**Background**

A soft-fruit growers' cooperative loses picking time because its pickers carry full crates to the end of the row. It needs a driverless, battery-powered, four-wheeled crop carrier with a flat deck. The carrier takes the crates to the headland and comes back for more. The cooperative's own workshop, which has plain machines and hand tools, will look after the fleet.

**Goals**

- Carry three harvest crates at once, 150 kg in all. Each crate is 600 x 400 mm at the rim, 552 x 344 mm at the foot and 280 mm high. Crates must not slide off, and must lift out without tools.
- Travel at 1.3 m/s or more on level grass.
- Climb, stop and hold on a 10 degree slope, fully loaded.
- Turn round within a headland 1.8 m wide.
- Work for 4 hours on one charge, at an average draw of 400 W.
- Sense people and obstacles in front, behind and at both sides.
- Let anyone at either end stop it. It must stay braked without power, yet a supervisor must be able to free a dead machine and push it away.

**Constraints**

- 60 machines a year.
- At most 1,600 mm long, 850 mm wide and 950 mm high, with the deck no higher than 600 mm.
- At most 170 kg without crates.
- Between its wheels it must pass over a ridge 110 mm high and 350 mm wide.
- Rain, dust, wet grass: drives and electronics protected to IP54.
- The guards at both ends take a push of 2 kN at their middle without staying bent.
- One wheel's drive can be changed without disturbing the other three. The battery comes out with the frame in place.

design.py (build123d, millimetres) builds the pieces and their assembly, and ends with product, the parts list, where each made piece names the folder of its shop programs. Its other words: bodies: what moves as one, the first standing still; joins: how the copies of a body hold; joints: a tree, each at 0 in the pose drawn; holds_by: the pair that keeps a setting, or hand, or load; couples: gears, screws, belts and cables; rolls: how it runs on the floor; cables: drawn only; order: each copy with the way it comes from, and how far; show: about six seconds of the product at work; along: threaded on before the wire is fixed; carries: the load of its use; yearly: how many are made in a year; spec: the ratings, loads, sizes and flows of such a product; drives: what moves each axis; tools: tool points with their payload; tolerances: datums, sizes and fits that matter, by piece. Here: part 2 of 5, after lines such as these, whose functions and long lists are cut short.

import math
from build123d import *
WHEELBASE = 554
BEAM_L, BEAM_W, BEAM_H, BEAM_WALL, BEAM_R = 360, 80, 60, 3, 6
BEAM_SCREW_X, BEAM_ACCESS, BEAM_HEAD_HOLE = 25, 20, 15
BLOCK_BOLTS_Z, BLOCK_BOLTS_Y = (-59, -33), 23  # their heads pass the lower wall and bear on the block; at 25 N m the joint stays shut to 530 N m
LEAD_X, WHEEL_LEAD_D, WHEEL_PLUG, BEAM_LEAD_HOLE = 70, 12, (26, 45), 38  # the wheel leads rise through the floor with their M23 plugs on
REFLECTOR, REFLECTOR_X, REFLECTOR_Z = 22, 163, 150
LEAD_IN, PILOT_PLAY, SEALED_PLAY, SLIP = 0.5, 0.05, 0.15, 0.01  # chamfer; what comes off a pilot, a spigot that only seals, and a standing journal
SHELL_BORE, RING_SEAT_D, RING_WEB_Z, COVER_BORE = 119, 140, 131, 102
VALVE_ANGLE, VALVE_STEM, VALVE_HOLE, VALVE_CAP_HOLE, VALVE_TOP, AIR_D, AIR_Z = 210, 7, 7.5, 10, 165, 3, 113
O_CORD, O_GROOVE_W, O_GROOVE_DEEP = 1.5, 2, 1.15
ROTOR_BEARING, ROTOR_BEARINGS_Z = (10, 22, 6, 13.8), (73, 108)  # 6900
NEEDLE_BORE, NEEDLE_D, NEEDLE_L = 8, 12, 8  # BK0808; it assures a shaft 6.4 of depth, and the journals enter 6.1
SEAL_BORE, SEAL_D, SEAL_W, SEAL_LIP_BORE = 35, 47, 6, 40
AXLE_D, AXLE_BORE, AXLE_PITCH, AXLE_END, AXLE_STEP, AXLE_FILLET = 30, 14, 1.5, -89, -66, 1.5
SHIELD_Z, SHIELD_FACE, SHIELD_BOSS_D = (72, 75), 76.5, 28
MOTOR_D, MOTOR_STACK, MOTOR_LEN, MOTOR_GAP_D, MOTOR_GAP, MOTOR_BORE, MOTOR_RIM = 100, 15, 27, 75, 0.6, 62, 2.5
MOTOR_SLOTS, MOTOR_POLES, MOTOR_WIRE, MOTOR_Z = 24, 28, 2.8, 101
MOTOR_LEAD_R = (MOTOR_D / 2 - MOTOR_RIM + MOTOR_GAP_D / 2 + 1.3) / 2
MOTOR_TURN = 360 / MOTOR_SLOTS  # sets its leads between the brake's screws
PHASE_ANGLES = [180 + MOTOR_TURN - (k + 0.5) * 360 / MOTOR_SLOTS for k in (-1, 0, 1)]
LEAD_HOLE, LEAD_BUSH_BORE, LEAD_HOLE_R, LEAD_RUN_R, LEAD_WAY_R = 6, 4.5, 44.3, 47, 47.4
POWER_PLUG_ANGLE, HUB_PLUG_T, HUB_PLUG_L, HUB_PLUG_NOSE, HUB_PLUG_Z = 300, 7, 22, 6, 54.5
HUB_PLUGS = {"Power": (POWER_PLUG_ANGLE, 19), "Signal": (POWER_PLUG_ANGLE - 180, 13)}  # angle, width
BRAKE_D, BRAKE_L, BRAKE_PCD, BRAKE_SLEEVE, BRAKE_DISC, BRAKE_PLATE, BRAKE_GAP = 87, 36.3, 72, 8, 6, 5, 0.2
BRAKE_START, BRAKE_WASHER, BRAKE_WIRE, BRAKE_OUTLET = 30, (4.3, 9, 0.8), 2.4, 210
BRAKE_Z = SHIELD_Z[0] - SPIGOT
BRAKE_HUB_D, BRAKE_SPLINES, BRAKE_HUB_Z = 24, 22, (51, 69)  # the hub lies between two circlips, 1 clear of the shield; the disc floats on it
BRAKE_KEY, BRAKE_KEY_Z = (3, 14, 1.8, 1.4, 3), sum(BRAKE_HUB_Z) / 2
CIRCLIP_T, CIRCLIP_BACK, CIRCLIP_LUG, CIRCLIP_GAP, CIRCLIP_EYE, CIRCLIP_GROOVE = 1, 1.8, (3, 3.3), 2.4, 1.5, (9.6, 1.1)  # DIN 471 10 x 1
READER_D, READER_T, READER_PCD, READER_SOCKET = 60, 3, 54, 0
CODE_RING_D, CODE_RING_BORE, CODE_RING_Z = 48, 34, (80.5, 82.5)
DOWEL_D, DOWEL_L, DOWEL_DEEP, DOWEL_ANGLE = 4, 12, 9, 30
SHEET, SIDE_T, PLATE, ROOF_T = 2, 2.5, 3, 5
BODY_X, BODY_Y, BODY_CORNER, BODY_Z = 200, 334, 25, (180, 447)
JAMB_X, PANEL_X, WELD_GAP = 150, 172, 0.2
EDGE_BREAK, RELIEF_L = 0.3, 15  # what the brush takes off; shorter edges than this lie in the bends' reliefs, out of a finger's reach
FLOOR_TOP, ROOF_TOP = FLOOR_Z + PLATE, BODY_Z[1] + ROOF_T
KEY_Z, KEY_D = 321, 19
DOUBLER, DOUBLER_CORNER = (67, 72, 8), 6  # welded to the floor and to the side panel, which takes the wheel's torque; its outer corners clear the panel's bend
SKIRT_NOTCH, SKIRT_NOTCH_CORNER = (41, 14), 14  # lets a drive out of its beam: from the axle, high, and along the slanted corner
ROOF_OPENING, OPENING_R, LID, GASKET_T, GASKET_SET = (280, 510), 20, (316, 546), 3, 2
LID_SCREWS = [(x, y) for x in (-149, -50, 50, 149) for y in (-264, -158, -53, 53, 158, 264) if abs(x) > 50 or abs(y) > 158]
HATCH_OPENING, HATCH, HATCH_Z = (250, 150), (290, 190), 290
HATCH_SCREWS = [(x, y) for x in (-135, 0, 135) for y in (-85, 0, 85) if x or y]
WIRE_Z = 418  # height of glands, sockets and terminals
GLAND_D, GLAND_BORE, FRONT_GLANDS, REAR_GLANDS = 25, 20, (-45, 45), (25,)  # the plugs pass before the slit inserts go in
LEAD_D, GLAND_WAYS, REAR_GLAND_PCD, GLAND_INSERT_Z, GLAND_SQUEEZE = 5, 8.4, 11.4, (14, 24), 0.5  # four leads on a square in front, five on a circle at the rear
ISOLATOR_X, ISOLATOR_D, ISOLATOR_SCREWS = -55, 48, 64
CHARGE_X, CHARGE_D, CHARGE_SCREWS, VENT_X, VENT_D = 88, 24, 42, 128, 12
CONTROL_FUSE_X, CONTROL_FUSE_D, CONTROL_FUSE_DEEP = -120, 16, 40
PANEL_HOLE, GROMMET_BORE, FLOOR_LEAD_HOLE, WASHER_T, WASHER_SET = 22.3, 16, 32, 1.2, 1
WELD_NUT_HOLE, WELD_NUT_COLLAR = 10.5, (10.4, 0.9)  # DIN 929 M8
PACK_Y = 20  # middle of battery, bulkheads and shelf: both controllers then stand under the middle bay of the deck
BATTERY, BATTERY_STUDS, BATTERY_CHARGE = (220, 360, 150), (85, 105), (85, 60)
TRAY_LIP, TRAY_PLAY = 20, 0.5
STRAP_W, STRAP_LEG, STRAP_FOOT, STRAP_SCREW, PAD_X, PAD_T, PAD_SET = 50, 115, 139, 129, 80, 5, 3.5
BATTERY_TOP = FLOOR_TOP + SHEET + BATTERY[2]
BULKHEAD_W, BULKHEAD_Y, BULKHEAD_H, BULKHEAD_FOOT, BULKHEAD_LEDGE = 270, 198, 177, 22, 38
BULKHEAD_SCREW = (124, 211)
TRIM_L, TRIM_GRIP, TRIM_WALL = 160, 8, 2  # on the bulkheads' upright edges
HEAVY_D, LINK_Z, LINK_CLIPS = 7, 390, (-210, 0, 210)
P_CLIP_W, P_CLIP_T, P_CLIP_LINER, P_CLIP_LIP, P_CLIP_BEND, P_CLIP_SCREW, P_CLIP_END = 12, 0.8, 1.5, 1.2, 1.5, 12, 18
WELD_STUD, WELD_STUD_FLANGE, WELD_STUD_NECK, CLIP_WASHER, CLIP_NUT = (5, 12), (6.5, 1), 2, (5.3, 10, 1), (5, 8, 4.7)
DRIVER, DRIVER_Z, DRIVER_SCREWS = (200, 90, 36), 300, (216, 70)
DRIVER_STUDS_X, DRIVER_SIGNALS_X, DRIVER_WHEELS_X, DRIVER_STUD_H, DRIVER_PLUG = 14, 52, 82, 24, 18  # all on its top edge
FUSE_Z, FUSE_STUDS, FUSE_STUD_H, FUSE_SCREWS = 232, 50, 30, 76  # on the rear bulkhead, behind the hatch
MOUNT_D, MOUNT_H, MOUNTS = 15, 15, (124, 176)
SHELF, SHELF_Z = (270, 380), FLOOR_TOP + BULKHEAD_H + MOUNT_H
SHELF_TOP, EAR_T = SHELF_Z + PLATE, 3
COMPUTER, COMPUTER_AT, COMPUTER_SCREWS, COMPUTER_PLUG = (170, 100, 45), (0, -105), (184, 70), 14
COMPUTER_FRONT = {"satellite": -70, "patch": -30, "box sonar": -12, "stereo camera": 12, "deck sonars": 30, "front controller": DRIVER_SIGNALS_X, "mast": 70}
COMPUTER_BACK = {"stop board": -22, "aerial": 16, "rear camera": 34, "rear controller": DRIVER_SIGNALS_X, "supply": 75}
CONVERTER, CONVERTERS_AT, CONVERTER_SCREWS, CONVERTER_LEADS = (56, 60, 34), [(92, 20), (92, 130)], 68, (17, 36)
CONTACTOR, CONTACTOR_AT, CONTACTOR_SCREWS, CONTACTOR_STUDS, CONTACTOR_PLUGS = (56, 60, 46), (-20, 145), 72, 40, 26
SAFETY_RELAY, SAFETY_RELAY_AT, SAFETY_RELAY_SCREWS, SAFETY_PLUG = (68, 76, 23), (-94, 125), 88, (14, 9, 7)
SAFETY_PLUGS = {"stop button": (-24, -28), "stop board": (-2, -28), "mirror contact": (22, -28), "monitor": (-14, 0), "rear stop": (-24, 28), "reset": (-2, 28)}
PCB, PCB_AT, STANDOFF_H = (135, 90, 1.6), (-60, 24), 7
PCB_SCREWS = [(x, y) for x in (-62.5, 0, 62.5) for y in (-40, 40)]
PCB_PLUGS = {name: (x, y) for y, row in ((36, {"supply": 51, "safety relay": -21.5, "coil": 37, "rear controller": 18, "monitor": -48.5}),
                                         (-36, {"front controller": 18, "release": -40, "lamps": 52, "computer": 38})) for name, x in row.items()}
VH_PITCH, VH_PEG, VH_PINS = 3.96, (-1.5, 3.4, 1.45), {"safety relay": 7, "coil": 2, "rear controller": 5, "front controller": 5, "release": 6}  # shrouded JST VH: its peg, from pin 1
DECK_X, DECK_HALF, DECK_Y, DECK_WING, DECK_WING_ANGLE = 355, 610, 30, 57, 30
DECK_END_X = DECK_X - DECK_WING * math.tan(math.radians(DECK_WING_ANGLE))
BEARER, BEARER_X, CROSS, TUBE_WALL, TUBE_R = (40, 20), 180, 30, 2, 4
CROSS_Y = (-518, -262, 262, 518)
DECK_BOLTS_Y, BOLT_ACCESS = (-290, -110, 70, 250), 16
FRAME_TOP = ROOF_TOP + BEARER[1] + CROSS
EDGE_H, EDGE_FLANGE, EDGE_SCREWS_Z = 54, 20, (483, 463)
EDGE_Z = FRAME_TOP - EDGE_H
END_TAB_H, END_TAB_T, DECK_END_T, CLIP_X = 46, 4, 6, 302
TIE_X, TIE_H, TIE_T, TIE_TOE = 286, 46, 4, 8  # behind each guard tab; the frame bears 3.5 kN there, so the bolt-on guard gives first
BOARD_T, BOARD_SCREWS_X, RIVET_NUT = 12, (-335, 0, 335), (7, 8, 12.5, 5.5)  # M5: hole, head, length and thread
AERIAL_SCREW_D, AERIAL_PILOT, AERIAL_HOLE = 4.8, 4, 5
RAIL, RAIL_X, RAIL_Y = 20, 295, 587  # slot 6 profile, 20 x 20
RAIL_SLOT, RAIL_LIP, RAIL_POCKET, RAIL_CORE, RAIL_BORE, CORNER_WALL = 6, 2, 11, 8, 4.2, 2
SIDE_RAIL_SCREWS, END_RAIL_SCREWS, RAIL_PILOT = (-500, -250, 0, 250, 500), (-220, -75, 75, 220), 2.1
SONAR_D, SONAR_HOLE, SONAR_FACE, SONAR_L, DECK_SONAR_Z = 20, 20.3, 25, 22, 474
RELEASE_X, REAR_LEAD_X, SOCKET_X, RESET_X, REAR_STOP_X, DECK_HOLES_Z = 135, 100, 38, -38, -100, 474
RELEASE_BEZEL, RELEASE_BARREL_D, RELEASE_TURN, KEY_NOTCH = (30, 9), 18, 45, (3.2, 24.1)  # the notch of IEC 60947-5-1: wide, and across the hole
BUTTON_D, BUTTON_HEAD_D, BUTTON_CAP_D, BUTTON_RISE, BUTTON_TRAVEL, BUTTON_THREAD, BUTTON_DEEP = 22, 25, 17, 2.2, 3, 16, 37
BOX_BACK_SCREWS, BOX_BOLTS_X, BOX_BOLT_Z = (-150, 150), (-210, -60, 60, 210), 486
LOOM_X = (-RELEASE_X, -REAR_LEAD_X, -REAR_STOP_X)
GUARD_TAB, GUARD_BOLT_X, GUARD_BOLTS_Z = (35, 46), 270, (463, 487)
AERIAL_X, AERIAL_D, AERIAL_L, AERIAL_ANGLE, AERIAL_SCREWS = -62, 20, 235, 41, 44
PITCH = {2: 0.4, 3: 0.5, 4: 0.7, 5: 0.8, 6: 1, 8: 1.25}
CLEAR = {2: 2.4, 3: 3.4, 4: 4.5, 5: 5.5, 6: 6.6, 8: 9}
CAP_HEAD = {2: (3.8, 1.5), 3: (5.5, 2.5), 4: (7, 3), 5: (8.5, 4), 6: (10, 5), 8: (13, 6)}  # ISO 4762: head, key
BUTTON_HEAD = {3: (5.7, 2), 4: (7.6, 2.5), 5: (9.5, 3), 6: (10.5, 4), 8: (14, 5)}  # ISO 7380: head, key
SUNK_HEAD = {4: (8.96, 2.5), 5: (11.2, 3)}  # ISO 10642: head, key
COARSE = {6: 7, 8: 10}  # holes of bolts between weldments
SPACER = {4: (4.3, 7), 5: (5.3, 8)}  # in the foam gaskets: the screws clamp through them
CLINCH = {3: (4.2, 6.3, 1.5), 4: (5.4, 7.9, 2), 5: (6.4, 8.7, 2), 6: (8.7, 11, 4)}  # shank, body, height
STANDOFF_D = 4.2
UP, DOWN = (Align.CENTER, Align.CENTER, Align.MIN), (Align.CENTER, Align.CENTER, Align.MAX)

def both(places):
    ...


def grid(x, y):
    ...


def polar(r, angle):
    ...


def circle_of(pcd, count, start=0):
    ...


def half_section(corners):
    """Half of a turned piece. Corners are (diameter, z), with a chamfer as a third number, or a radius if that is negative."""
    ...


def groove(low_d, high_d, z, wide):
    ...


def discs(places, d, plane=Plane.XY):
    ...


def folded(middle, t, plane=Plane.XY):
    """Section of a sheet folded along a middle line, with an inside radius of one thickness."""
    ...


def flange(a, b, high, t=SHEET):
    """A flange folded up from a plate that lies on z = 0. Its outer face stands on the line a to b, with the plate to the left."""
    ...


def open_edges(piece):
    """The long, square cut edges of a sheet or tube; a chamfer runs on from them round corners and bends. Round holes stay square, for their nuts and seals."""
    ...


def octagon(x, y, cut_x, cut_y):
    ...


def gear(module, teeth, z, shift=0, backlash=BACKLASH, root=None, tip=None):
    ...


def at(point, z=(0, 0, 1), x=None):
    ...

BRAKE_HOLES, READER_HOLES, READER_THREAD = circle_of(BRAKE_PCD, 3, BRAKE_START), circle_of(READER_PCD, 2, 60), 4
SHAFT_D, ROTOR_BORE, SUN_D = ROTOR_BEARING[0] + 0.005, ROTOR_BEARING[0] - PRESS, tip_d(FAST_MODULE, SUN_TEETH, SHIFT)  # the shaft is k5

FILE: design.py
def make_motor_windings():
    tall, outer, inner = (MOTOR_LEN - MOTOR_STACK) / 2, MOTOR_D - 2 * MOTOR_RIM, MOTOR_GAP_D + 2.6
    with BuildPart() as windings:
        for z, way in ((0, -1), (MOTOR_STACK, 1)):
            revolve(half_section([(inner, z), (outer, z), (outer, z + way * tall, 1.8), (inner, z + way * tall, 1.8)]), Axis.Z)
        with Locations((0, 0, -tall), (0, 0, MOTOR_STACK + tall)):
            with PolarLocations(MOTOR_LEAD_R, MOTOR_SLOTS):
                Box((outer - inner) / 2 + 2, 1.2, tall * 1.5, mode=Mode.SUBTRACT)  # between the coils
    return windings.part


def make_motor_magnets():
    outer = MOTOR_GAP_D / 2 - MOTOR_GAP
    with BuildPart() as rotor:
        revolve(groove(MOTOR_BORE, 2 * outer, -2, MOTOR_STACK + 4), Axis.Z)
        with Locations((0, 0, -2)):
            with PolarLocations(outer, MOTOR_POLES):
                Box(6.5, 0.5, MOTOR_STACK + 4, align=UP, mode=Mode.SUBTRACT)  # between the magnets
    return rotor.part


WINDINGS_TOP, PHASE_STUB = (MOTOR_LEN + MOTOR_STACK) / 2, 1.5  # its flying leads go on from here, among the cables


def make_motor_leads():
    with BuildPart() as leads:
        with BuildSketch(Plane.XY.offset(WINDINGS_TOP)):  # board of the Hall sensors and the thermistor
            Circle(MOTOR_LEAD_R + 2)
            Circle(MOTOR_GAP_D / 2 + 0.4, mode=Mode.SUBTRACT)
            Rectangle(MOTOR_D, MOTOR_D, align=(Align.MAX, Align.CENTER), mode=Mode.SUBTRACT)
        extrude(amount=1.2)
        extrude(discs([polar(MOTOR_LEAD_R, MOTOR_TURN - a) for a in PHASE_ANGLES], MOTOR_WIRE, Plane.XY.offset(WINDINGS_TOP)), PHASE_STUB)
        with Locations(*[Rot(0, 0, k * 240 / MOTOR_POLES) * Pos(MOTOR_GAP_D / 2 + 0.65, 0, MOTOR_STACK + 0.2) for k in (-1, 0, 1)]):
            Box(1, 2.8, WINDINGS_TOP + 0.8 - MOTOR_STACK, align=UP)  # Hall sensors
        with Locations(*[(MOTOR_LEAD_R, k * 1.4, WINDINGS_TOP) for k in range(-2, 3)]):
            Box(1.2, 1.2, 2.5, align=UP)  # pads of their leads
    return leads.part


BRAKE_COIL_Z, BRAKE_LEAD_Z = BRAKE_DISC + BRAKE_PLATE + BRAKE_GAP, 18.5
BRAKE_SLEEVES = circle_of(BRAKE_PCD, 3, -BRAKE_START)


def make_brake_body():
    with BuildPart() as body:
        revolve(half_section([(BRAKE_HUB_D + 1, BRAKE_COIL_Z), (BRAKE_D, BRAKE_COIL_Z), (BRAKE_D, BRAKE_L, 0.8), (52, BRAKE_L), (52, BRAKE_L - 0.8), (BRAKE_HUB_D + 1, BRAKE_L - 0.8)]), Axis.Z)
        extrude(discs(BRAKE_SLEEVES, BRAKE_SLEEVE), BRAKE_COIL_Z + 1)
        extrude(discs(BRAKE_SLEEVES, 4.3), BRAKE_L, mode=Mode.SUBTRACT)
        with Locations(Rot(0, 0, -BRAKE_OUTLET) * Pos(BRAKE_D / 2, 0, BRAKE_LEAD_Z)):
            Box(12, 8, BRAKE_WIRE + 1, mode=Mode.SUBTRACT)  # outlet of the coil's twin lead
    return body.part


def make_brake_plate():
    with BuildPart() as plate:
        revolve(groove(BRAKE_HUB_D + 1, BRAKE_D - 1, BRAKE_DISC, BRAKE_PLATE), Axis.Z)
        extrude(discs(BRAKE_SLEEVES, BRAKE_SLEEVE + 0.4), BRAKE_L, mode=Mode.SUBTRACT)
    return plate.part


SPLINE_MODULE = BRAKE_HUB_D / (BRAKE_SPLINES + 2)


def make_brake_disc():
    with BuildPart() as disc:
        Cylinder((BRAKE_PCD - BRAKE_SLEEVE) / 2 - 1, BRAKE_DISC, align=UP)
        extrude(gear(SPLINE_MODULE, BRAKE_SPLINES, 0, backlash=0, root=BRAKE_HUB_D / 2 - 1.5, tip=BRAKE_HUB_D / 2 + 0.2), BRAKE_DISC, mode=Mode.SUBTRACT)
    return disc.part


def make_brake_hub():
    with BuildPart() as hub:
        extrude(gear(SPLINE_MODULE, BRAKE_SPLINES, BRAKE_HUB_Z[0], root=BRAKE_HUB_D / 2 - 1.7), BRAKE_HUB_Z[1] - BRAKE_HUB_Z[0])
        with BuildSketch():
            Circle(ROTOR_BEARING[0] / 2 + SLIP)
            Rectangle(SHAFT_D / 2 + BRAKE_KEY[3], BRAKE_KEY[0], align=(Align.MIN, Align.CENTER))
        extrude(amount=BRAKE_HUB_Z[1], mode=Mode.SUBTRACT)
    return hub.part


def plug_nose(wide, play):
    with BuildSketch(Plane.XZ) as nose:
        Rectangle(HUB_PLUG_T - 2 - play, wide - 2 - play)
        chamfer(nose.vertices().group_by(Axis.X)[0].sort_by(Axis.Y)[0], 2)  # its key
    return nose.sketch


def hub_socket(name):
    """On the leads of motor, brake and encoder, which pass the shield's bushes before their contacts are clicked in. The leads run along y."""
    wide = HUB_PLUGS[name][1]
    with BuildPart() as socket:
        Box(HUB_PLUG_T, HUB_PLUG_L / 2, wide, align=(Align.CENTER, Align.MAX, Align.CENTER))
        chamfer(socket.edges().filter_by(Axis.Y), 0.5)
        extrude(plug_nose(wide, 0), HUB_PLUG_NOSE, mode=Mode.SUBTRACT)
    return socket.part


def hub_plug(name):
    """On the wheel lead."""
    wide = HUB_PLUGS[name][1]
    with BuildPart() as body:
        Box(HUB_PLUG_T, HUB_PLUG_L / 2, wide, align=(Align.CENTER, Align.MIN, Align.CENTER))
        chamfer(body.edges().filter_by(Axis.Y), 0.5)
        extrude(plug_nose(wide, 0.1), HUB_PLUG_NOSE - 0.5)
    return body.part


def make_encoder_reader():
    with BuildPart() as reader:
        revolve(groove(SHIELD_BOSS_D + 0.2, READER_D, 0, READER_T), Axis.Z)
        extrude(discs(READER_HOLES, CLEAR[2]), READER_T, mode=Mode.SUBTRACT)
        with Locations(Rot(0, 0, READER_SOCKET) * Pos(READER_D / 2, 0, 0)):
            Box(5, 6, READER_T + 2, align=UP)  # socket
    return reader.part


def make_encoder_ring():
    with BuildPart() as ring:
        revolve(groove(CODE_RING_BORE, CODE_RING_D, 0, CODE_RING_Z[1] - CODE_RING_Z[0]), Axis.Z)
    return ring.part


def make_lead_bush():
    long = SHIELD_FACE - BRAKE_Z
    with BuildPart() as bush:
        revolve(half_section([(LEAD_BUSH_BORE, -1), (LEAD_HOLE + 2, -1), (LEAD_HOLE + 2, 0), (LEAD_HOLE + 0.2, 0), (LEAD_HOLE + 0.2, long, 0.3), (LEAD_BUSH_BORE, long)]), Axis.Z)
    return bush.part


def make_shaft_seal():
    shaft, case, w = SEAL_BORE - 0.4, SEAL_D + 0.2, SEAL_W  # drawn free
    with BuildPart() as seal:  # case, garter lip toward the grease, dust lip toward the grass
        revolve(half_section([(case, 0, 0.5), (case, w, 0.5), (SEAL_D - 4, w), (SEAL_D - 4, 2), (shaft + 4.4, 2), (shaft + 5.4, w - 2), (shaft + 4, w - 0.4), (shaft, w - 1.7), (shaft, w - 2.2),
                              (shaft + 2.8, 1.8), (shaft, 0.8), (shaft, 0.3), (shaft + 3, 0)]), Axis.Z)
    return seal.part


def make_axle_seal():
    with BuildPart() as sleeve:  # squeezed between the axle's bore and the wheel lead
        revolve(half_section([(WHEEL_LEAD_D, -1.5), (AXLE_BORE + 4, -1.5), (AXLE_BORE + 4, 0), (AXLE_BORE + 0.4, 0), (AXLE_BORE + 0.4, 12, 0.5), (WHEEL_LEAD_D, 12)]), Axis.Z)
    return sleeve.part


VALVE_THREAD = 7


def make_tyre_valve():
    """A Schrader valve with its cap on. The rim ring passes over it."""
    top = VALVE_TOP - RING_WEB_Z
    with BuildPart() as valve:
        revolve(half_section([(2, -VALVE_THREAD), (5, -VALVE_THREAD, 0.5), (5, 0), (VALVE_STEM, 0), (VALVE_STEM, top - 8), (9, top - 8), (9, top, -1.5), (0, top), (0, 12), (2, 12)]), Axis.Z)
        with BuildSketch(Plane.XY.offset(top - 12)):
            RegularPolygon(8 / 2, 6, major_radius=False)
        extrude(amount=3.5)
    return valve.part


def make_needle_bearing():
    with BuildPart() as bearing:  # closed end on z = 0
        revolve(half_section([(0, 0), (NEEDLE_D, 0, -0.4), (NEEDLE_D, NEEDLE_L, -0.4), (NEEDLE_BORE + 0.6, NEEDLE_L), (NEEDLE_BORE + 0.6, NEEDLE_L - 0.8), (NEEDLE_BORE, NEEDLE_L - 0.8), (NEEDLE_BORE, 0.5), (0, 0.5)]), Axis.Z)
    return bearing.part


# ================================================================ standard parts
def inner_ring(bore, outside, wide, over):
    with BuildPart() as ring:
        revolve(half_section([(bore, 0, 0.3), (over, 0), (over, wide), (bore, wide, 0.3)]), Axis.Z)
    return ring.part


def outer_ring(bore, outside, wide, over):
    shield = (over + outside) / 2 + 1
    with BuildPart() as ring:  # with its balls and seals
        revolve(half_section([(over + 0.1, 0.3), (shield, 0.3), (shield, 0), (outside, 0, 0.3), (outside, wide, 0.3), (shield, wide), (shield, wide - 0.3), (over + 0.1, wide - 0.3)]), Axis.Z)
    return ring.part


def o_ring(bore):
    with BuildPart() as ring:
        Torus((bore + O_CORD) / 2, O_CORD / 2)
    return ring.part


def parallel_key(side, long, in_shaft, in_hub, high):
    with BuildPart() as key:
        with BuildSketch():
            SlotOverall(long, side)
        extrude(amount=high)
    return key.part


def dowel(long):
    with BuildPart() as pin:
        revolve(half_section([(0, 0), (DOWEL_D, 0, 0.4), (DOWEL_D, long, 0.4), (0, long)]), Axis.Z)
    return pin.part


def flat_ring(bore, outside, high):
    with BuildPart() as ring:
        revolve(groove(bore, outside, 0, high), Axis.Z)
    return ring.part


def make_circlip():
    inner, across = CIRCLIP_GROOVE[0] / 2, (CIRCLIP_GAP + CIRCLIP_LUG[0]) / 2
    outer = inner + CIRCLIP_LUG[1]
    with BuildPart() as ring:
        with BuildSketch():
            with Locations((0, 0.2 * CIRCLIP_BACK)):
                Circle(inner + 0.8 * CIRCLIP_BACK)  # it thins toward its lugs
            with Locations(*[(x, -0.6 * inner) for x in both([across])]):
                Rectangle(CIRCLIP_LUG[0], outer, align=(Align.CENTER, Align.MAX))
            Circle(outer, mode=Mode.INTERSECT)
            Circle(inner, mode=Mode.SUBTRACT)
            Rectangle(CIRCLIP_GAP, outer, align=(Align.CENTER, Align.MAX), mode=Mode.SUBTRACT)
            with Locations(*[(x, -math.sqrt((outer - CIRCLIP_EYE) ** 2 - across ** 2)) for x in both([across])]):
                Circle(CIRCLIP_EYE / 2, mode=Mode.SUBTRACT)
        extrude(amount=CIRCLIP_T)
    return ring.part


def socket_screw(corners, top, key, deep):
    with BuildPart() as screw:
        revolve(half_section(corners), Axis.Z)
        with BuildSketch(Plane.XY.offset(top)):
            RegularPolygon(key / 2, 6, major_radius=False)
        extrude(amount=-deep, mode=Mode.SUBTRACT)
    return screw.part


def cap_screw(d, long):
    head, key = CAP_HEAD[d]
    return socket_screw([(0, -long), (d, -long, 0.1 * d), (d, 0), (head, 0), (head, d, 0.1 * d), (0, d)], d, key, 0.55 * d)


def button_screw(d, long):
    (head, key), high = BUTTON_HEAD[d], 0.55 * d
    return socket_screw([(0, -long), (d, -long, 0.1 * d), (d, 0), (head, 0), (head, 0.35 * high, -0.3 * high), (0.6 * head, high), (0, high)], high, key, 0.6 * high)


def countersunk_screw(d, long):
    head, key = SUNK_HEAD[d]
    return socket_screw([(0, -long), (d, -long, 0.1 * d), (d, (d - head) / 2), (head, 0), (0, 0)], 0, key, 0.44 * d)


def hex_nut(d, flats, high):
    with BuildPart() as nut:
        with BuildSketch():
            RegularPolygon(flats / 2, 6, major_radius=False)
            Circle(d / 2, mode=Mode.SUBTRACT)
        extrude(amount=high)
    return nut.part


def make_weld_nut():
    with BuildPart() as nut:
        add(hex_nut(*WELD_NUT))
        revolve(groove(WELD_NUT[0], WELD_NUT_COLLAR[0], -WELD_NUT_COLLAR[1], WELD_NUT_COLLAR[1]), Axis.Z)  # centres it in the roof
    return nut.part


def make_rivet_nut():
    hole, head, long, threaded = RIVET_NUT
    with BuildPart() as nut:  # its head sinks flush; the fold behind the wall is left off
        revolve(half_section([(5.6, 0), (head, 0), (hole, (hole - head) / 2), (hole, -long, 0.4), (5, -long), (5, threaded - long), (5.6, threaded - long)]), Axis.Z)
    return nut.part


def clinch_nut(d):
    shank, body, high = CLINCH[d]
    with BuildPart() as nut:
        revolve(half_section([(d, -0.9), (shank, -0.9), (shank, 0), (body, 0), (body, high), (d, high)]), Axis.Z)
    return nut.part


def make_standoff():
    with BuildPart() as standoff:
        revolve(groove(3, STANDOFF_D, 0, PLATE + STANDOFF_H), Axis.Z)
    return standoff.part


def grommet(hole, bore, panel):
    lip = hole + 3
    with BuildPart() as ring:
        revolve(half_section([(bore, -2), (lip, -2, -1), (lip, 0), (hole, 0), (hole, panel), (lip, panel), (lip, panel + 2, -1), (bore, panel + 2)]), Axis.Z)
    return ring.part


def tube_plug(d, wall):
    bore = d - 2 * wall
    with BuildPart() as plug:
        revolve(half_section([(0, -11), (bore - 2.4, -11), (bore - 2.4, 0), (d, 0), (d, 3, -2), (0, 3)]), Axis.Z)
        for z in (-9.6, -7.2, -4.8, -2.4):  # the ribs are 1 larger when free and fold over in the tube; drawn as they sit
            revolve(groove(0, bore + 0.08, z, 0.9), Axis.Z)
    return plug.part


def make_cable_clip():
    with BuildPart() as clip:
        Box(19, 19, 1.5, align=UP)
        Box(16, 6, 8, align=UP)
        with Locations((0, 0, 1.5)):
            Box(12, 6, 5, align=UP, mode=Mode.SUBTRACT)
    return clip.part


P_CLIP_H, P_CLIP_LEGS = HEAVY_D / 2 + P_CLIP_LINER + P_CLIP_T, 2 * P_CLIP_T + 0.1  # from the wall to the cable's axis, and to the washer


def make_p_clip_band():
    """Its cable runs along y, over the origin; the stud stands on +x."""
    loop, bend, upper = P_CLIP_H - P_CLIP_T / 2, P_CLIP_BEND + P_CLIP_T / 2, P_CLIP_LEGS - P_CLIP_T / 2
    fall = math.degrees(math.asin((P_CLIP_H - upper - bend) / (loop + bend)))
    turn = polar(loop + bend, fall)[0]
    with BuildPart() as band:
        with BuildLine(Plane.XZ) as path:
            Line((P_CLIP_END, P_CLIP_T / 2), (0, P_CLIP_T / 2))
            CenterArc((0, P_CLIP_H), loop, -90, -270 - fall)
            CenterArc((turn, upper + bend), bend, 180 - fall, 90 + fall)
            Line((turn, upper), (P_CLIP_END, upper))
        with BuildSketch(Plane((P_CLIP_END, 0, P_CLIP_T / 2), x_dir=(0, 1, 0), z_dir=(-1, 0, 0))):
            Rectangle(P_CLIP_W, P_CLIP_T)
        sweep(path=path.line)
        extrude(discs([(P_CLIP_SCREW, 0)], CLEAR[6]), P_CLIP_LEGS, mode=Mode.SUBTRACT)  # passes the stud's flange
        fillet(band.edges().filter_by(Axis.Z).group_by(Axis.X)[-1], 0.4 * P_CLIP_W)
    return band.part


def make_p_clip_liner():
    with BuildPart() as liner:
        with BuildSketch(Plane.YZ):  # a channel over the band's edges
            Rectangle(P_CLIP_W + 2 * P_CLIP_LIP, P_CLIP_T + P_CLIP_LINER, align=(Align.CENTER, Align.MIN))
            Rectangle(P_CLIP_W, P_CLIP_T, align=(Align.CENTER, Align.MIN), mode=Mode.SUBTRACT)
        revolve(axis=Axis((0, 0, P_CLIP_H), (0, 1, 0)), revolution_arc=278)
    return liner.part


def make_weld_stud():
    (d, long), (collar, high) = WELD_STUD, WELD_STUD_FLANGE
    neck = d - 0.65 * PITCH[d]
    with BuildPart() as stud:
        revolve(half_section([(0, 0), (collar, 0), (collar, high, 0.25), (neck, high), (neck, WELD_STUD_NECK), (d, WELD_STUD_NECK), (d, long, 0.5), (0, long)]), Axis.Z)
    return stud.part


def make_clip_nut():
    d, flats, high = CLIP_NUT
    with BuildPart() as nut:
        add(hex_nut(*CLIP_NUT))
        revolve(half_section([(d, high), (flats - 0.5, high), (flats - 0.5, high + 1.5, 0.55), (d, high + 1.5)]), Axis.Z)  # holds the nylon ring
    return nut.part


def make_edge_trim():
    """The sheet's edge lies on the z axis, and the sheet toward -x."""
    with BuildPart() as trim:
        with BuildSketch() as channel:
            with Locations((TRIM_WALL, 0)):
                Rectangle(TRIM_GRIP + TRIM_WALL, PLATE + 2 * TRIM_WALL, align=(Align.MAX, Align.CENTER))
            fillet(channel.vertices().group_by(Axis.X)[-1], TRIM_WALL + 1)
            Rectangle(TRIM_GRIP, PLATE, align=(Align.MAX, Align.CENTER), mode=Mode.SUBTRACT)
        extrude(amount=TRIM_L / 2, both=True)
    return trim.part


def make_cable_gland():
    with BuildPart() as gland:
        revolve(half_section([(GLAND_BORE, -9), (GLAND_D, -9), (GLAND_D, 9), (29, 9), (29, 27, -4), (GLAND_BORE, 27)]), Axis.Z)
        add(hex_nut(GLAND_BORE, 30, 5))
        with Locations((0, 0, 10)):
            add(hex_nut(GLAND_BORE, 30, 11))
    return gland.part


FRONT_WAYS, REAR_WAYS = grid(GLAND_WAYS, GLAND_WAYS), dict(zip(("reset", "rear stop", "aerial", "rear camera", "release"), circle_of(REAR_GLAND_PCD, 5, 90)))


def gland_insert(ways):
    with BuildPart() as insert:  # slit from each way to the rim, so that it closes round finished leads; drawn closed
        with BuildSketch(Plane.XY.offset(GLAND_INSERT_Z[0])):
            Circle(GLAND_BORE / 2 + GLAND_SQUEEZE)
            with Locations(*ways):
                Circle(LEAD_D / 2, mode=Mode.SUBTRACT)
        extrude(amount=GLAND_INSERT_Z[1] - GLAND_INSERT_Z[0])
    return insert.part


# ================================================================ axle beams and body
BLOCK_BOLTS = [(x, y) for x in both([BODY_X + z for z in BLOCK_BOLTS_Z]) for y in both([BLOCK_BOLTS_Y])]
AXLES_Y = (-WHEELBASE / 2, WHEELBASE / 2)
BEAM_SCREWS, BEAM_LEADS, BEAM_NUTS = [(x, 0) for x in both([BEAM_SCREW_X])], [(x, 0) for x in both([LEAD_X])], grid(2 * BEAM_SCREW_X, WHEELBASE)


def box_tube(wide, high, wall, radius, plane):
    with BuildSketch(plane) as tube:
        RectangleRounded(wide, high, radius)
        RectangleRounded(wide - 2 * wall, high - 2 * wall, radius - wall, mode=Mode.SUBTRACT)
    return tube.sketch


def make_axle_beam(brushed=True):
    with BuildPart() as beam:
        extrude(box_tube(BEAM_W, BEAM_H, BEAM_WALL, BEAM_R, Plane.YZ), BEAM_L / 2, both=True)
        for places, d in ((BLOCK_BOLTS, CLEAR[8]), (BEAM_LEADS, BEAM_LEAD_HOLE), (BEAM_SCREWS, CLEAR[6])):
            extrude(discs(places, d), BEAM_H, mode=Mode.SUBTRACT)
        for places, d in ((BLOCK_BOLTS, BEAM_HEAD_HOLE), (BEAM_LEADS + BEAM_SCREWS, BEAM_ACCESS)):  # for the bolts' heads, a finger under the plug, and the key
            extrude(discs(places, d), -BEAM_H, mode=Mode.SUBTRACT)
        chamfer(beam.edges().group_by(Axis.Z)[0].filter_by(GeomType.CIRCLE), EDGE_BREAK)  # mouths of the lower holes
        if brushed:
            chamfer(open_edges(beam.part), EDGE_BREAK)
    return beam.part


def on_pack(places):
    return [(x, PACK_Y + y) for x, y in places]


STRAP_HOLES = [(x, 0) for x in both([STRAP_SCREW])]
FLOOR_NUTS = on_pack([*grid(2 * BULKHEAD_SCREW[0], 2 * BULKHEAD_SCREW[1]), *STRAP_HOLES])


def make_floor():
    inset = SIDE_T + WELD_GAP
    with BuildPart() as floor:
        with BuildSketch() as plan:
            Polygon(*octagon(BODY_X - inset, BODY_Y - inset, BODY_CORNER - 1.5, BODY_CORNER - 1.5), align=None)
            fillet(plan.vertices(), 3)
            Rectangle(2 * (JAMB_X - 0.5), 2 * BODY_Y)  # reaches the end panels between the jambs
            with Locations(*[(x, axle + y) for axle in AXLES_Y for x, y in BLOCK_BOLTS]):
                Circle(CLEAR[8] / 2, mode=Mode.SUBTRACT)
            with Locations(*grid(2 * LEAD_X, WHEELBASE)):
                Circle(FLOOR_LEAD_HOLE / 2, mode=Mode.SUBTRACT)
            with Locations(*FLOOR_NUTS, *BEAM_NUTS):
                Circle(CLINCH[6][0] / 2, mode=Mode.SUBTRACT)
        extrude(amount=PLATE)
    return floor.part


def make_axle_doubler():
    with BuildPart() as doubler:
        with BuildSketch() as plan:
            with Locations((-SIDE_T, 0)):
                Rectangle(*DOUBLER[:2], align=(Align.MAX, Align.CENTER))
            chamfer(plan.vertices().group_by(Axis.X)[-1], DOUBLER_CORNER)
            fillet(plan.vertices(), 4)
            with Locations(*[(x, y) for x in BLOCK_BOLTS_Z for y in both([BLOCK_BOLTS_Y])]):
                Circle(8 / 2, mode=Mode.SUBTRACT)  # M8
        extrude(amount=DOUBLER[2])
    return doubler.part


BODY_H = BODY_Z[1] - BODY_Z[0]

def make_side_panel(brushed=True):
    x, y, corner = BODY_X - SIDE_T / 2, BODY_Y - SIDE_T / 2, BODY_CORNER - 0.7
    half = [(JAMB_X, y), (x - corner, y), (x, y - corner)]
    with BuildPart() as panel:
        extrude(folded([*half, *[(a, -b) for a, b in half[::-1]]], SIDE_T), BODY_H, dir=(0, 0, 1))
        start, end = AXLES_Y[1] - SKIRT_NOTCH[0], Vector(half[2]) + Vector(polar(SKIRT_NOTCH_CORNER, 135))
        inner, outer = (end + Vector(polar(way * SIDE_T, 45)) for way in (-1, 1))  # the laser cuts square to the slanted corner
        with BuildSketch() as notches:
            Polygon((inner.X, start), (x + SIDE_T, start), (x + SIDE_T, outer.Y), (outer.X, outer.Y), (inner.X, inner.Y), align=None)
            mirror(about=Plane.XZ)
        extrude(notches.sketch, SKIRT_NOTCH[1], dir=(0, 0, 1), mode=Mode.SUBTRACT)
        if brushed:
            chamfer(open_edges(panel.part), EDGE_BREAK)
    return panel.part


def end_panel(holes):
    """An end panel seen from outside; holes are (x, height above the ground, diameter)."""
    with BuildSketch() as panel:
        Rectangle(2 * PANEL_X, BODY_H, align=(Align.CENTER, Align.MIN))
        fillet(panel.vertices(), 2)
        for x, z, d in holes:
            with Locations((x, z - BODY_Z[0])):
                Circle(d / 2, mode=Mode.SUBTRACT)
    return panel.sketch


def make_front_panel(brushed=True):
    with BuildPart() as panel:
        extrude(end_panel([(0, KEY_Z, KEY_D + 0.3), *[(x, WIRE_Z, GLAND_D + 0.3) for x in FRONT_GLANDS]]), SHEET)
        if brushed:
            chamfer(open_edges(panel.part), EDGE_BREAK)
    return panel.part


REAR_SCREWS_X = [x + way * span / 2 for x, span in ((ISOLATOR_X, ISOLATOR_SCREWS), (CHARGE_X, CHARGE_SCREWS)) for way in (-1, 1)]


def make_rear_panel(brushed=True):
    row = [(ISOLATOR_X, ISOLATOR_D + 1), (CHARGE_X, CHARGE_D + 0.5), (VENT_X, VENT_D + 0.3), (CONTROL_FUSE_X, CONTROL_FUSE_D + 0.3),
           *[(x, GLAND_D + 0.3) for x in REAR_GLANDS], *[(x, CLINCH[4][0]) for x in REAR_SCREWS_X]]
    with BuildPart() as panel:
        extrude(end_panel([*[(-x, WIRE_Z, d) for x, d in row], *[(x, HATCH_Z + z, CLINCH[5][0]) for x, z in HATCH_SCREWS]]), SHEET)
        with BuildSketch():
            with Locations((0, HATCH_Z - BODY_Z[0])):
                RectangleRounded(*HATCH_OPENING, OPENING_R)
        extrude(amount=SHEET, mode=Mode.SUBTRACT)
        if brushed:
            chamfer(open_edges(panel.part), EDGE_BREAK)
    return panel.part


DECK_BOLTS = [(x, y) for x in both([BEARER_X]) for y in DECK_BOLTS_Y]


def make_roof():
    with BuildPart() as roof:
        with BuildSketch() as plan:
            Polygon(*octagon(BODY_X, BODY_Y, BODY_CORNER, BODY_CORNER), align=None)
            fillet(plan.vertices(), 2 * SIDE_T)
            Rectangle(2 * PANEL_X, 2 * (BODY_Y + SHEET))  # covers the end panels
            RectangleRounded(*ROOF_OPENING, OPENING_R, mode=Mode.SUBTRACT)
            for places, d in ((DECK_BOLTS, WELD_NUT_HOLE), (LID_SCREWS, 5)):  # M5
                with Locations(*places):
                    Circle(d / 2, mode=Mode.SUBTRACT)
        extrude(amount=ROOF_T)
    return roof.part


def cover_outline(size, screws, opening=None):
    with BuildSketch() as outline:
        RectangleRounded(*size, 8)
        if opening:
            RectangleRounded(*opening, OPENING_R, mode=Mode.SUBTRACT)
        with Locations(*screws):
            Circle((SPACER[5][1] + 0.2 if opening else CLEAR[5]) / 2, mode=Mode.SUBTRACT)
    return outline.sketch


def make_body_lid():
    with BuildPart() as lid:
        extrude(cover_outline(LID, LID_SCREWS), SHEET)
    return lid.part


def make_lid_gasket():
    with BuildPart() as gasket:
        extrude(cover_outline(LID, LID_SCREWS, ROOF_OPENING), GASKET_T)
    return gasket.part


def make_hatch():
    with BuildPart() as hatch:
        extrude(cover_outline(HATCH, HATCH_SCREWS), SHEET)
    return hatch.part


def make_hatch_gasket():
    with BuildPart() as gasket:
        extrude(cover_outline(HATCH, HATCH_SCREWS, HATCH_OPENING), GASKET_T)
    return gasket.part


def make_reflector():
    with BuildPart() as reflector:
        Box(REFLECTOR, REFLECTOR, 3, align=UP)
        chamfer(reflector.edges().group_by(Axis.Z)[-1], 1)
    return reflector.part


KEY_DEEP = 30


def make_key_switch():
    with BuildPart() as switch:
        revolve(half_section([(0, -KEY_DEEP), (KEY_D - 2, -KEY_DEEP), (KEY_D - 2, -16), (KEY_D, -16), (KEY_D, 0), (23, 0), (23, 4, 1.5), (13, 4), (13, 5), (0, 5)]), Axis.Z)
        with BuildSketch(Plane.XZ):  # the key
            with Locations((0, 6)):
                Rectangle(7, 6)
            with Locations((0, 16)):
                RectangleRounded(21, 16, 6)
            with Locations((0, 19)):
                Circle(2, mode=Mode.SUBTRACT)
        extrude(amount=1, both=True)
    return switch.part


# ================================================================ inside the body
def make_battery_tray():
    x, y = (BATTERY[k] / 2 + TRAY_PLAY + SHEET for k in (0, 1))
    a, b = x - 2 * SHEET - 4, y - 2 * SHEET - 4
    with BuildPart() as tray:
        with BuildSketch():
            Rectangle(2 * (x - 2 * SHEET), 2 * (y - 2 * SHEET))
            RectangleRounded(BATTERY[0] - 70, BATTERY[1] - 70, 15, mode=Mode.SUBTRACT)
        extrude(amount=SHEET)
        for start, end in (((-a, -y), (a, -y)), ((x, -b), (x, b)), ((a, y), (-a, y)), ((-x, b), (-x, -b))):
            add(flange(start, end, TRAY_LIP))
    return tray.part


def make_battery_strap():
    top = BATTERY_TOP + PAD_SET - FLOOR_TOP + PLATE / 2
    half = [(STRAP_FOOT, PLATE / 2), (STRAP_LEG, PLATE / 2), (STRAP_LEG, top)]
    with BuildPart() as strap:
        extrude(folded([*half, *[(-x, z) for x, z in half[::-1]]], PLATE, Plane.XZ), STRAP_W / 2, both=True)
        extrude(discs(STRAP_HOLES, CLEAR[6]), PLATE, mode=Mode.SUBTRACT)
    return strap.part


def make_battery_pad():
    with BuildPart() as pad:
        with BuildSketch():
            RectangleRounded(STRAP_W, STRAP_W - 4, 3)
        extrude(amount=PAD_T)
    return pad.part


STUD_D, LUG_H = 8, 10


def make_battery():
    with BuildPart() as battery:
        Box(*BATTERY, align=UP)
        fillet(battery.edges().filter_by(Axis.Z), 8)
        chamfer(battery.edges().group_by(Axis.Z)[0] + battery.edges().group_by(Axis.Z)[-1], 3)
        top = Plane.XY.offset(BATTERY[2])
        for d, high in ((22, 5), (STUD_D, LUG_H + 5)):
            extrude(discs([(x, BATTERY_STUDS[1]) for x in both(BATTERY_STUDS[:1])], d, top), high)
        with Locations((*BATTERY_CHARGE, BATTERY[2])):
            Box(24, 20, LUG_H + 7, align=UP)  # charge plug
        with Locations((0, -140, BATTERY[2]), (0, 140, BATTERY[2])):
            Box(110, 36, 18, align=DOWN, mode=Mode.SUBTRACT)  # recessed handles
            Box(112, 10, 6, align=DOWN)
    return battery.part


LEDGE_HOLES, DRIVER_HOLES = [(x, MOUNTS[1] - BULKHEAD_Y) for x in both(MOUNTS[:1])], [(x, DRIVER_Z - FLOOR_TOP + z) for x, z in grid(*DRIVER_SCREWS)]
FUSE_HOLES = [(x, FUSE_Z - FLOOR_TOP) for x in both([FUSE_SCREWS / 2])]


def make_bulkhead():
    """Stands on z = 0 with its outer face on y = 0; the foot points outward and the ledge inward."""
    t = PLATE
    with BuildPart() as bulkhead:
        extrude(folded([(BULKHEAD_FOOT, t / 2), (-t / 2, t / 2), (-t / 2, BULKHEAD_H - t / 2), (-BULKHEAD_LEDGE, BULKHEAD_H - t / 2)], t, Plane.YZ), BULKHEAD_W / 2, both=True)
        with BuildSketch():  # the battery is lifted out through this notch
            with Locations((0, -BULKHEAD_Y)):
                RectangleRounded(BATTERY[0] + 6, BATTERY[1] + 6, 4)
        extrude(amount=BULKHEAD_H, mode=Mode.SUBTRACT)
        extrude(discs([(x, BULKHEAD_SCREW[1] - BULKHEAD_Y) for x in both(BULKHEAD_SCREW[:1])], CLEAR[6]), t, mode=Mode.SUBTRACT)
        extrude(discs(LEDGE_HOLES, CLINCH[4][0]), BULKHEAD_H, mode=Mode.SUBTRACT)
        extrude(discs(DRIVER_HOLES + FUSE_HOLES, CLINCH[4][0], Plane.XZ), t, mode=Mode.SUBTRACT)
    return bulkhead.part


def eared_case(size, ears, screws, radius=4):
    """A closed case on a base plate with M4 holes."""
    with BuildPart() as case:
        Box(*size, align=UP)
        fillet(case.edges().filter_by(Axis.Z), radius)
        chamfer(case.edges().group_by(Axis.Z)[-1], 1)
        with BuildSketch():
            RectangleRounded(*ears, 3)
            with Locations(*screws):
                Circle(CLEAR[4] / 2, mode=Mode.SUBTRACT)
        extrude(amount=EAR_T)
    return case.part


def plug(d, long):
    """A keyed round plug in its socket, standing on z = 0."""
    with BuildPart() as mated:
        revolve(half_section([(0, 0), (d, 0), (d, 0.25 * long), (d - 2, 0.25 * long), (d - 2, 0.35 * long), (d + 1, 0.35 * long), (d + 1, 0.7 * long), (0.6 * d, long), (0, long)]), Axis.Z)
    return mated.part


def make_motor_controller():
    with BuildPart() as driver:
        add(eared_case(DRIVER, (DRIVER_SCREWS[0] + 12, DRIVER[1]), grid(*DRIVER_SCREWS)))
        with BuildSketch(Plane.XY.offset(DRIVER[2])):  # between the fins
            with GridLocations(9, 0, 20, 1):
                Rectangle(4.5, DRIVER[1] - 20)
        extrude(amount=-5, mode=Mode.SUBTRACT)
        edge = Plane((0, DRIVER[1] / 2, DRIVER[2] / 2), x_dir=(1, 0, 0), z_dir=(0, 1, 0))
        for d, high in ((18, 6), (STUD_D, DRIVER_STUD_H)):
            extrude(discs(pair(2 * DRIVER_STUDS_X, 0), d, edge), high)
        for x, sizes in ((DRIVER_WHEELS_X, WHEEL_PLUG), (DRIVER_SIGNALS_X, (13, DRIVER_PLUG))):
            with Locations(*[edge.location * Pos(side, 0) for side in both([x])]):
                add(plug(*sizes))
    return driver.part


def make_rubber_mount():
    with BuildPart() as mount:
        revolve(half_section([(0, -10), (4, -10), (4, 0), (MOUNT_D, 0), (MOUNT_D, MOUNT_H), (4, MOUNT_H), (4, MOUNT_H - 6), (0, MOUNT_H - 6)]), Axis.Z)
    return mount.part


def moved(centre, places):
    return [(centre[0] + x, centre[1] + y) for x, y in places]


def pair(x, y):
    return [(-x / 2, -y / 2), (x / 2, y / 2)]


SHELF_SCREWS = [*moved(COMPUTER_AT, grid(*COMPUTER_SCREWS)), *[p for c in CONVERTERS_AT for p in moved(c, pair(CONVERTER_SCREWS, 0))],
                *moved(SAFETY_RELAY_AT, pair(0, SAFETY_RELAY_SCREWS)), *moved(CONTACTOR_AT, pair(0, CONTACTOR_SCREWS))]
MOUNT_PLACES, TERMINAL_H = on_pack(grid(2 * MOUNTS[0], 2 * MOUNTS[1])), WIRE_Z - SHELF_TOP


def make_shelf():
    with BuildPart() as shelf:
        with BuildSketch():
            with Locations((0, PACK_Y)):
                RectangleRounded(*SHELF, 8)
            for places, d in ((MOUNT_PLACES, CLEAR[4]), (SHELF_SCREWS, CLINCH[4][0]), (moved(PCB_AT, PCB_SCREWS), STANDOFF_D)):
                with Locations(*places):
                    Circle(d / 2, mode=Mode.SUBTRACT)
        extrude(amount=PLATE)
    return shelf.part


def make_control_unit():
    with BuildPart() as unit:
        add(eared_case(COMPUTER, (COMPUTER_SCREWS[0] + 12, COMPUTER[1]), grid(*COMPUTER_SCREWS)))
        with BuildSketch(Plane.XY.offset(COMPUTER[2])):  # between the fins
            with GridLocations(9, 0, 17, 1):
                Rectangle(5, COMPUTER[1])
        extrude(amount=-9, mode=Mode.SUBTRACT)
        with Locations(*[at((x, way * COMPUTER[1] / 2, TERMINAL_H), (0, way, 0)) for way, row in ((-1, COMPUTER_FRONT), (1, COMPUTER_BACK)) for x in row.values()]):
            add(plug(13, COMPUTER_PLUG))  # coaxial, USB 3 and multipole plugs are drawn alike
    return unit.part


def make_converter():
    with BuildPart() as converter:
        add(eared_case(CONVERTER, (CONVERTER_SCREWS + 10, 24), pair(CONVERTER_SCREWS, 0)))
        with BuildSketch(Plane.XY.offset(CONVERTER[2])):
            with GridLocations(8, 0, 6, 1):
                Rectangle(4, CONVERTER[1])
        extrude(amount=-4, mode=Mode.SUBTRACT)
        with Locations(*[(way * CONVERTER_LEADS[0], way * (CONVERTER_LEADS[1] - 4), TERMINAL_H - 1) for way in (-1, 1)]):
            Box(13, 8, 9)  # input and output plugs
    return converter.part


def make_fuse_block():
    with BuildPart() as block:
        add(eared_case((24, FUSE_SCREWS - 12, 16), (20, FUSE_SCREWS + 10), pair(0, FUSE_SCREWS)))
        extrude(discs(pair(0, FUSE_STUDS), STUD_D), FUSE_STUD_H)
        with Locations((0, 0, 16)):
            Box(16, FUSE_STUDS + 12, 2, align=UP)  # the fuse link and its body
            Box(19, 28, 10, align=UP)
    return block.part


def make_control_fuse():
    with BuildPart() as holder:  # with its cap on, which unscrews from outside
        revolve(half_section([(0, -CONTROL_FUSE_DEEP), (12, -CONTROL_FUSE_DEEP, 1), (12, -12), (CONTROL_FUSE_D, -12), (CONTROL_FUSE_D, 0), (20, 0), (20, 3), (16, 3), (16, 14, -2), (0, 14)]), Axis.Z)
    return holder.part


def make_safety_relay():
    with BuildPart() as relay:
        add(eared_case(SAFETY_RELAY, (24, SAFETY_RELAY_SCREWS + 10), pair(0, SAFETY_RELAY_SCREWS)))
        with Locations(*[(x, y, SAFETY_RELAY[2]) for x, y in SAFETY_PLUGS.values()]):
            Box(*SAFETY_PLUG, align=UP)  # coded plugs
    return relay.part


CONTACTOR_REACH = 12


def make_contactor():
    with BuildPart() as contactor:
        add(eared_case(CONTACTOR, (24, CONTACTOR_SCREWS + 10), pair(0, CONTACTOR_SCREWS), 8))
        extrude(discs([(x, TERMINAL_H) for x, _ in pair(CONTACTOR_STUDS, 0)], STUD_D, Plane.XZ), -CONTACTOR[1] / 2 - CONTACTOR_REACH)
        with Locations(*[(x, -CONTACTOR[1] / 2, TERMINAL_H) for x, _ in pair(CONTACTOR_PLUGS, 0)]):
            Box(12, 8, 9)  # plugs of mirror contact and coil
    return contactor.part


def make_stop_board():
    with BuildPart() as board:
        with BuildSketch():
            RectangleRounded(*PCB[:2], 3)
            with Locations(*PCB_SCREWS):
                Circle(3.2 / 2, mode=Mode.SUBTRACT)
            with Locations(*[(PCB_PLUGS[name][0] - (pins - 1) * VH_PITCH / 2 + VH_PEG[0], PCB_PLUGS[name][1] + VH_PEG[1]) for name, pins in VH_PINS.items()]):
                Circle(VH_PEG[2] / 2, mode=Mode.SUBTRACT)
        extrude(amount=PCB[2])
    return board.part


def panel_flange(span, high, hole=CLEAR[4]):
    with BuildSketch() as plate:
        RectangleRounded(span + 12, high, 6)
        with Locations(*pair(span, 0)):
            Circle(hole / 2, mode=Mode.SUBTRACT)
    return plate.sketch


def flange_gasket(span, d):
    with BuildPart() as gasket:
        with BuildSketch():
            add(panel_flange(span, d + 8, SPACER[4][1] + 0.2))
            Circle(d / 2 + 0.2, mode=Mode.SUBTRACT)
        extrude(amount=GASKET_T)
    return gasket.part


def make_isolator_gasket():
    return flange_gasket(ISOLATOR_SCREWS, ISOLATOR_D)


def make_socket_gasket():
    return flange_gasket(CHARGE_SCREWS, CHARGE_D)


ISOLATOR_DEEP, ISOLATOR_STUDS, CHARGE_DEEP = 48, 30, 30


def make_isolator():
    with BuildPart() as isolator:
        extrude(panel_flange(ISOLATOR_SCREWS, ISOLATOR_D + 8), EAR_T)
        Cylinder(ISOLATOR_D / 2, ISOLATOR_DEEP - 14, align=DOWN)
        extrude(discs(pair(ISOLATOR_STUDS, 0), STUD_D), -ISOLATOR_DEEP)
        Cylinder(21, 9, align=UP)
        Box(9, 40, 22, align=UP)  # knob
    return isolator.part


def make_charge_socket():
    with BuildPart() as socket:
        extrude(panel_flange(CHARGE_SCREWS, CHARGE_D + 8), EAR_T)
        revolve(half_section([(0, -CHARGE_DEEP), (CHARGE_D, -CHARGE_DEEP, 3), (CHARGE_D, 1), (CHARGE_D + 3, 1), (CHARGE_D + 3, 14, -2), (0, 14)]), Axis.Z)  # with its cap on
    return socket.part


def make_vent():
    with BuildPart() as vent:
        revolve(half_section([(0, 3), (6, 3), (6, -10), (VENT_D, -10, 0.8), (VENT_D, 0), (17, 0), (17, 6, -2), (0, 6)]), Axis.Z)
    return vent.part


# ================================================================ deck
BEARER_L, CROSS_L = 2 * (DECK_HALF - DECK_END_T), 2 * (DECK_X - SHEET - END_TAB_T)


def make_bearer():
    bolts = [(0, y - DECK_Y) for y in DECK_BOLTS_Y]
    with BuildPart() as bearer:
        extrude(box_tube(*BEARER, TUBE_WALL, TUBE_R, Plane.XZ), BEARER_L / 2, both=True)
        extrude(discs(bolts, BOLT_ACCESS), BEARER[1], mode=Mode.SUBTRACT)
        extrude(discs(bolts, COARSE[8]), -BEARER[1], mode=Mode.SUBTRACT)
    return bearer.part


AERIAL_HOLES = moved((AERIAL_X, 0), pair(AERIAL_SCREWS, 0))


def make_cross_member():
    with BuildPart() as member:
        extrude(box_tube(CROSS, CROSS, TUBE_WALL, TUBE_R, Plane.YZ), CROSS_L / 2, both=True)
        with Locations(*[(x, 0, CROSS / 2) for x in BOARD_SCREWS_X]):
            CounterSinkHole(RIVET_NUT[0] / 2, RIVET_NUT[1] / 2, CROSS / 2, counter_sink_angle=90)
        extrude(discs(AERIAL_HOLES, AERIAL_PILOT), -CROSS, mode=Mode.SUBTRACT)  # for the aerial, and as drains
    return member.part


def make_end_tab():
    with BuildPart() as tab:
        with BuildSketch() as outline:
            Rectangle(CROSS + 8, END_TAB_H, align=(Align.CENTER, Align.MAX))
            fillet(outline.vertices(), 3)
            with Locations(*[(0, z - FRAME_TOP) for z in EDGE_SCREWS_Z]):
                Circle(4 / 2, mode=Mode.SUBTRACT)  # M4
        extrude(amount=END_TAB_T)
    return tab.part


EDGE_SCREWS = [(y, z) for y in CROSS_Y for z in (EDGE_SCREWS_Z if abs(y) == max(CROSS_Y) else EDGE_SCREWS_Z[:1])]
WING_NORMAL = polar(1, DECK_WING_ANGLE)
DECK_SONARS = [((DECK_X + DECK_END_X) / 2, way * (DECK_HALF - DECK_WING / 2), (WING_NORMAL[0], way * WING_NORMAL[1], 0)) for way in (-1, 1)]
DECK_SONARS.insert(1, (DECK_X, 0, (1, 0, 0)))


def make_deck_side(brushed=True):
    x, flat = DECK_X - SHEET / 2, DECK_HALF - DECK_WING - 0.3
    wing = polar(DECK_WING / WING_NORMAL[0] - 1.5, 90 + DECK_WING_ANGLE)
    half = [(x + wing[0], flat + wing[1]), (x, flat)]
    with BuildPart() as side:
        extrude(folded([*half, *[(a, -b) for a, b in half[::-1]]], SHEET, Plane.XY.offset(2 * SHEET)), EDGE_H - 2 * SHEET, dir=(0, 0, 1))
        extrude(folded([(DECK_X - EDGE_FLANGE, SHEET / 2), (x, SHEET / 2), (x, 3 * SHEET)], SHEET, Plane.XZ), flat - 4, both=True)
        extrude(discs([(y, z - EDGE_Z) for y, z in EDGE_SCREWS], CLEAR[4], Plane.YZ.offset(DECK_X)), -SHEET, mode=Mode.SUBTRACT)
        with Locations(*[at((a, b, DECK_SONAR_Z - EDGE_Z), normal) for a, b, normal in DECK_SONARS]):
            Cylinder(SONAR_HOLE / 2, 4 * SHEET, mode=Mode.SUBTRACT)
        if brushed:
            chamfer(open_edges(side.part), EDGE_BREAK)
    return side.part


GUARD_BOLTS = [(x, z) for x in both([GUARD_BOLT_X]) for z in GUARD_BOLTS_Z]
BOX_BOLTS, LOOM_HOLES = [(x, BOX_BOLT_Z) for x in BOX_BOLTS_X], [(x, DECK_HOLES_Z) for x in LOOM_X]


def make_deck_end(brushed=True):
    """The same at both ends, with M6 for guards and sensor box: its outer face stands on y = 0."""
    with BuildPart() as end:
        with BuildSketch(Plane.XZ) as outline:
            Rectangle(2 * DECK_END_X - 3, EDGE_H, align=(Align.CENTER, Align.MIN))
            fillet(outline.vertices(), 3)
        extrude(amount=-DECK_END_T)
        for places, d in ((GUARD_BOLTS + BOX_BOLTS, 6), (LOOM_HOLES + [(-x, DECK_HOLES_Z) for x in (SOCKET_X, RESET_X)], PANEL_HOLE), ([(0, DECK_SONAR_Z)], SONAR_HOLE)):
            extrude(discs([(x, z - EDGE_Z) for x, z in places], d, Plane.XZ), -DECK_END_T, mode=Mode.SUBTRACT)
        with BuildSketch(Plane.XZ):  # keeps the release switch from turning
            with Locations((-RELEASE_X, DECK_HOLES_Z - EDGE_Z)):
                Rectangle(KEY_NOTCH[0], KEY_NOTCH[1] - PANEL_HOLE / 2, align=(Align.CENTER, Align.MIN))
        extrude(amount=-DECK_END_T, mode=Mode.SUBTRACT)
        if brushed:
            chamfer(open_edges(end.part), EDGE_BREAK)
    return end.part


def make_deck_tie():
    """Stands between the deck end and the last cross member, and reaches under that; the origin is on the member's lower outer edge."""
    gap, low = DECK_HALF - DECK_END_T - CROSS_Y[-1] - CROSS / 2, CROSS - TUBE_R - TIE_H
    with BuildPart() as tie:
        with BuildSketch(Plane.YZ) as outline:
            Polygon((0, 0), (-CROSS, 0), (-CROSS, -TIE_TOE), (0, low), (gap, low), (gap, low + TIE_H), (0, low + TIE_H), align=None)
            fillet(outline.vertices(), 2)
        extrude(amount=TIE_T / 2, both=True)
    return tie.part


BOARD_SCREWS = [(x, y) for y in CROSS_Y for x in BOARD_SCREWS_X]
RAIL_SCREWS = [*[(x, y) for x in both([RAIL_X]) for y in SIDE_RAIL_SCREWS], *[(x, y) for y in both([RAIL_Y]) for x in END_RAIL_SCREWS]]
BOARD_PLAN, BOARD_R = octagon(DECK_X, DECK_HALF, DECK_X - DECK_END_X, DECK_WING), 4


def make_deck_board():
    with BuildPart() as board:
        with BuildSketch() as plan:
            Polygon(*BOARD_PLAN, align=None)
            fillet(plan.vertices(), BOARD_R)
        extrude(amount=BOARD_T)
        with Locations(*[(x, y, BOARD_T) for x, y in BOARD_SCREWS]):
            CounterSinkHole(CLEAR[5] / 2, SUNK_HEAD[5][0] / 2, counter_sink_angle=90)
        extrude(discs(RAIL_SCREWS, RAIL_PILOT), BOARD_T, mode=Mode.SUBTRACT)
    return board.part


def rail_outline():
    side, slot, lip, pocket, core = RAIL / 2, RAIL_SLOT / 2, RAIL / 2 - RAIL_LIP, RAIL_POCKET / 2, RAIL_CORE / 2
    half = [(side, side - 1), (side, slot), (lip, slot), (lip, pocket), (pocket + 1.2, pocket), (core, core - 1.2)]
    quarter = [*[(a, -b) for a, b in half], *half[::-1]]
    return [p for turn in (1, 1j, -1, -1j) for p in [((complex(*q) * turn).real, (complex(*q) * turn).imag) for q in quarter]]


def rail(long, screws):
    with BuildPart() as profile:
        with BuildSketch(Plane.YZ):
            Polygon(*rail_outline(), align=None)
            Circle(RAIL_BORE / 2, mode=Mode.SUBTRACT)
        extrude(amount=long / 2, both=True)
        extrude(discs([(x, 0) for x in screws], CLEAR[3]), RAIL, both=True, mode=Mode.SUBTRACT)  # the screws' heads pass the slot
    return profile.part


SIDE_RAIL_L, END_RAIL_L = 2 * RAIL_Y - RAIL, 2 * RAIL_X - RAIL
CORNER_SEATS = [at(Vector(way) * (CORNER_WALL - RAIL / 2), way) for way in ((1, 0, 0), (0, 1, 0))]


def make_side_rail():
    return rail(SIDE_RAIL_L, SIDE_RAIL_SCREWS)


def make_end_rail():
    return rail(END_RAIL_L, END_RAIL_SCREWS)


def make_rail_corner():
    with BuildPart() as corner:
        Box(RAIL, RAIL, RAIL)
        fillet(corner.edges().filter_by(Axis.Z).sort_by_distance((RAIL, RAIL, 0))[0], RAIL - 6)
        with Locations((CORNER_WALL, CORNER_WALL, 0)):
            Box(RAIL, RAIL, RAIL - 2 * CORNER_WALL, mode=Mode.SUBTRACT)  # open between its two cheeks
        with Locations(*CORNER_SEATS):
            Cylinder(CLEAR[5] / 2, CORNER_WALL, align=DOWN, mode=Mode.SUBTRACT)  # screws into the profiles' bores
    return corner.part


def make_sonar():
    with BuildPart() as sonar:
        revolve(half_section([(0, -SONAR_L), (SONAR_D, -SONAR_L, 2), (SONAR_D, 0), (SONAR_FACE, 0), (SONAR_FACE, 3, 1.5), (16, 3), (16, 2.4), (0, 2.4)]), Axis.Z)
    return sonar.part


def make_button_body():
    floor = -0.4 - BUTTON_TRAVEL
    with BuildPart() as body:
        revolve(half_section([(0, 7 - BUTTON_DEEP), (BUTTON_D - 2, 7 - BUTTON_DEEP), (BUTTON_D - 2, -BUTTON_THREAD), (BUTTON_D, -BUTTON_THREAD), (BUTTON_D, 0), (BUTTON_HEAD_D, 0),
                              (BUTTON_HEAD_D, BUTTON_RISE, 0.8), (BUTTON_CAP_D + 0.2, BUTTON_RISE), (BUTTON_CAP_D + 0.2, floor), (0, floor)]), Axis.Z)
        with Locations((0, 0, -BUTTON_DEEP)):
            Box(12, 3, 7, align=UP)  # tabs with their sleeves
    return body.part
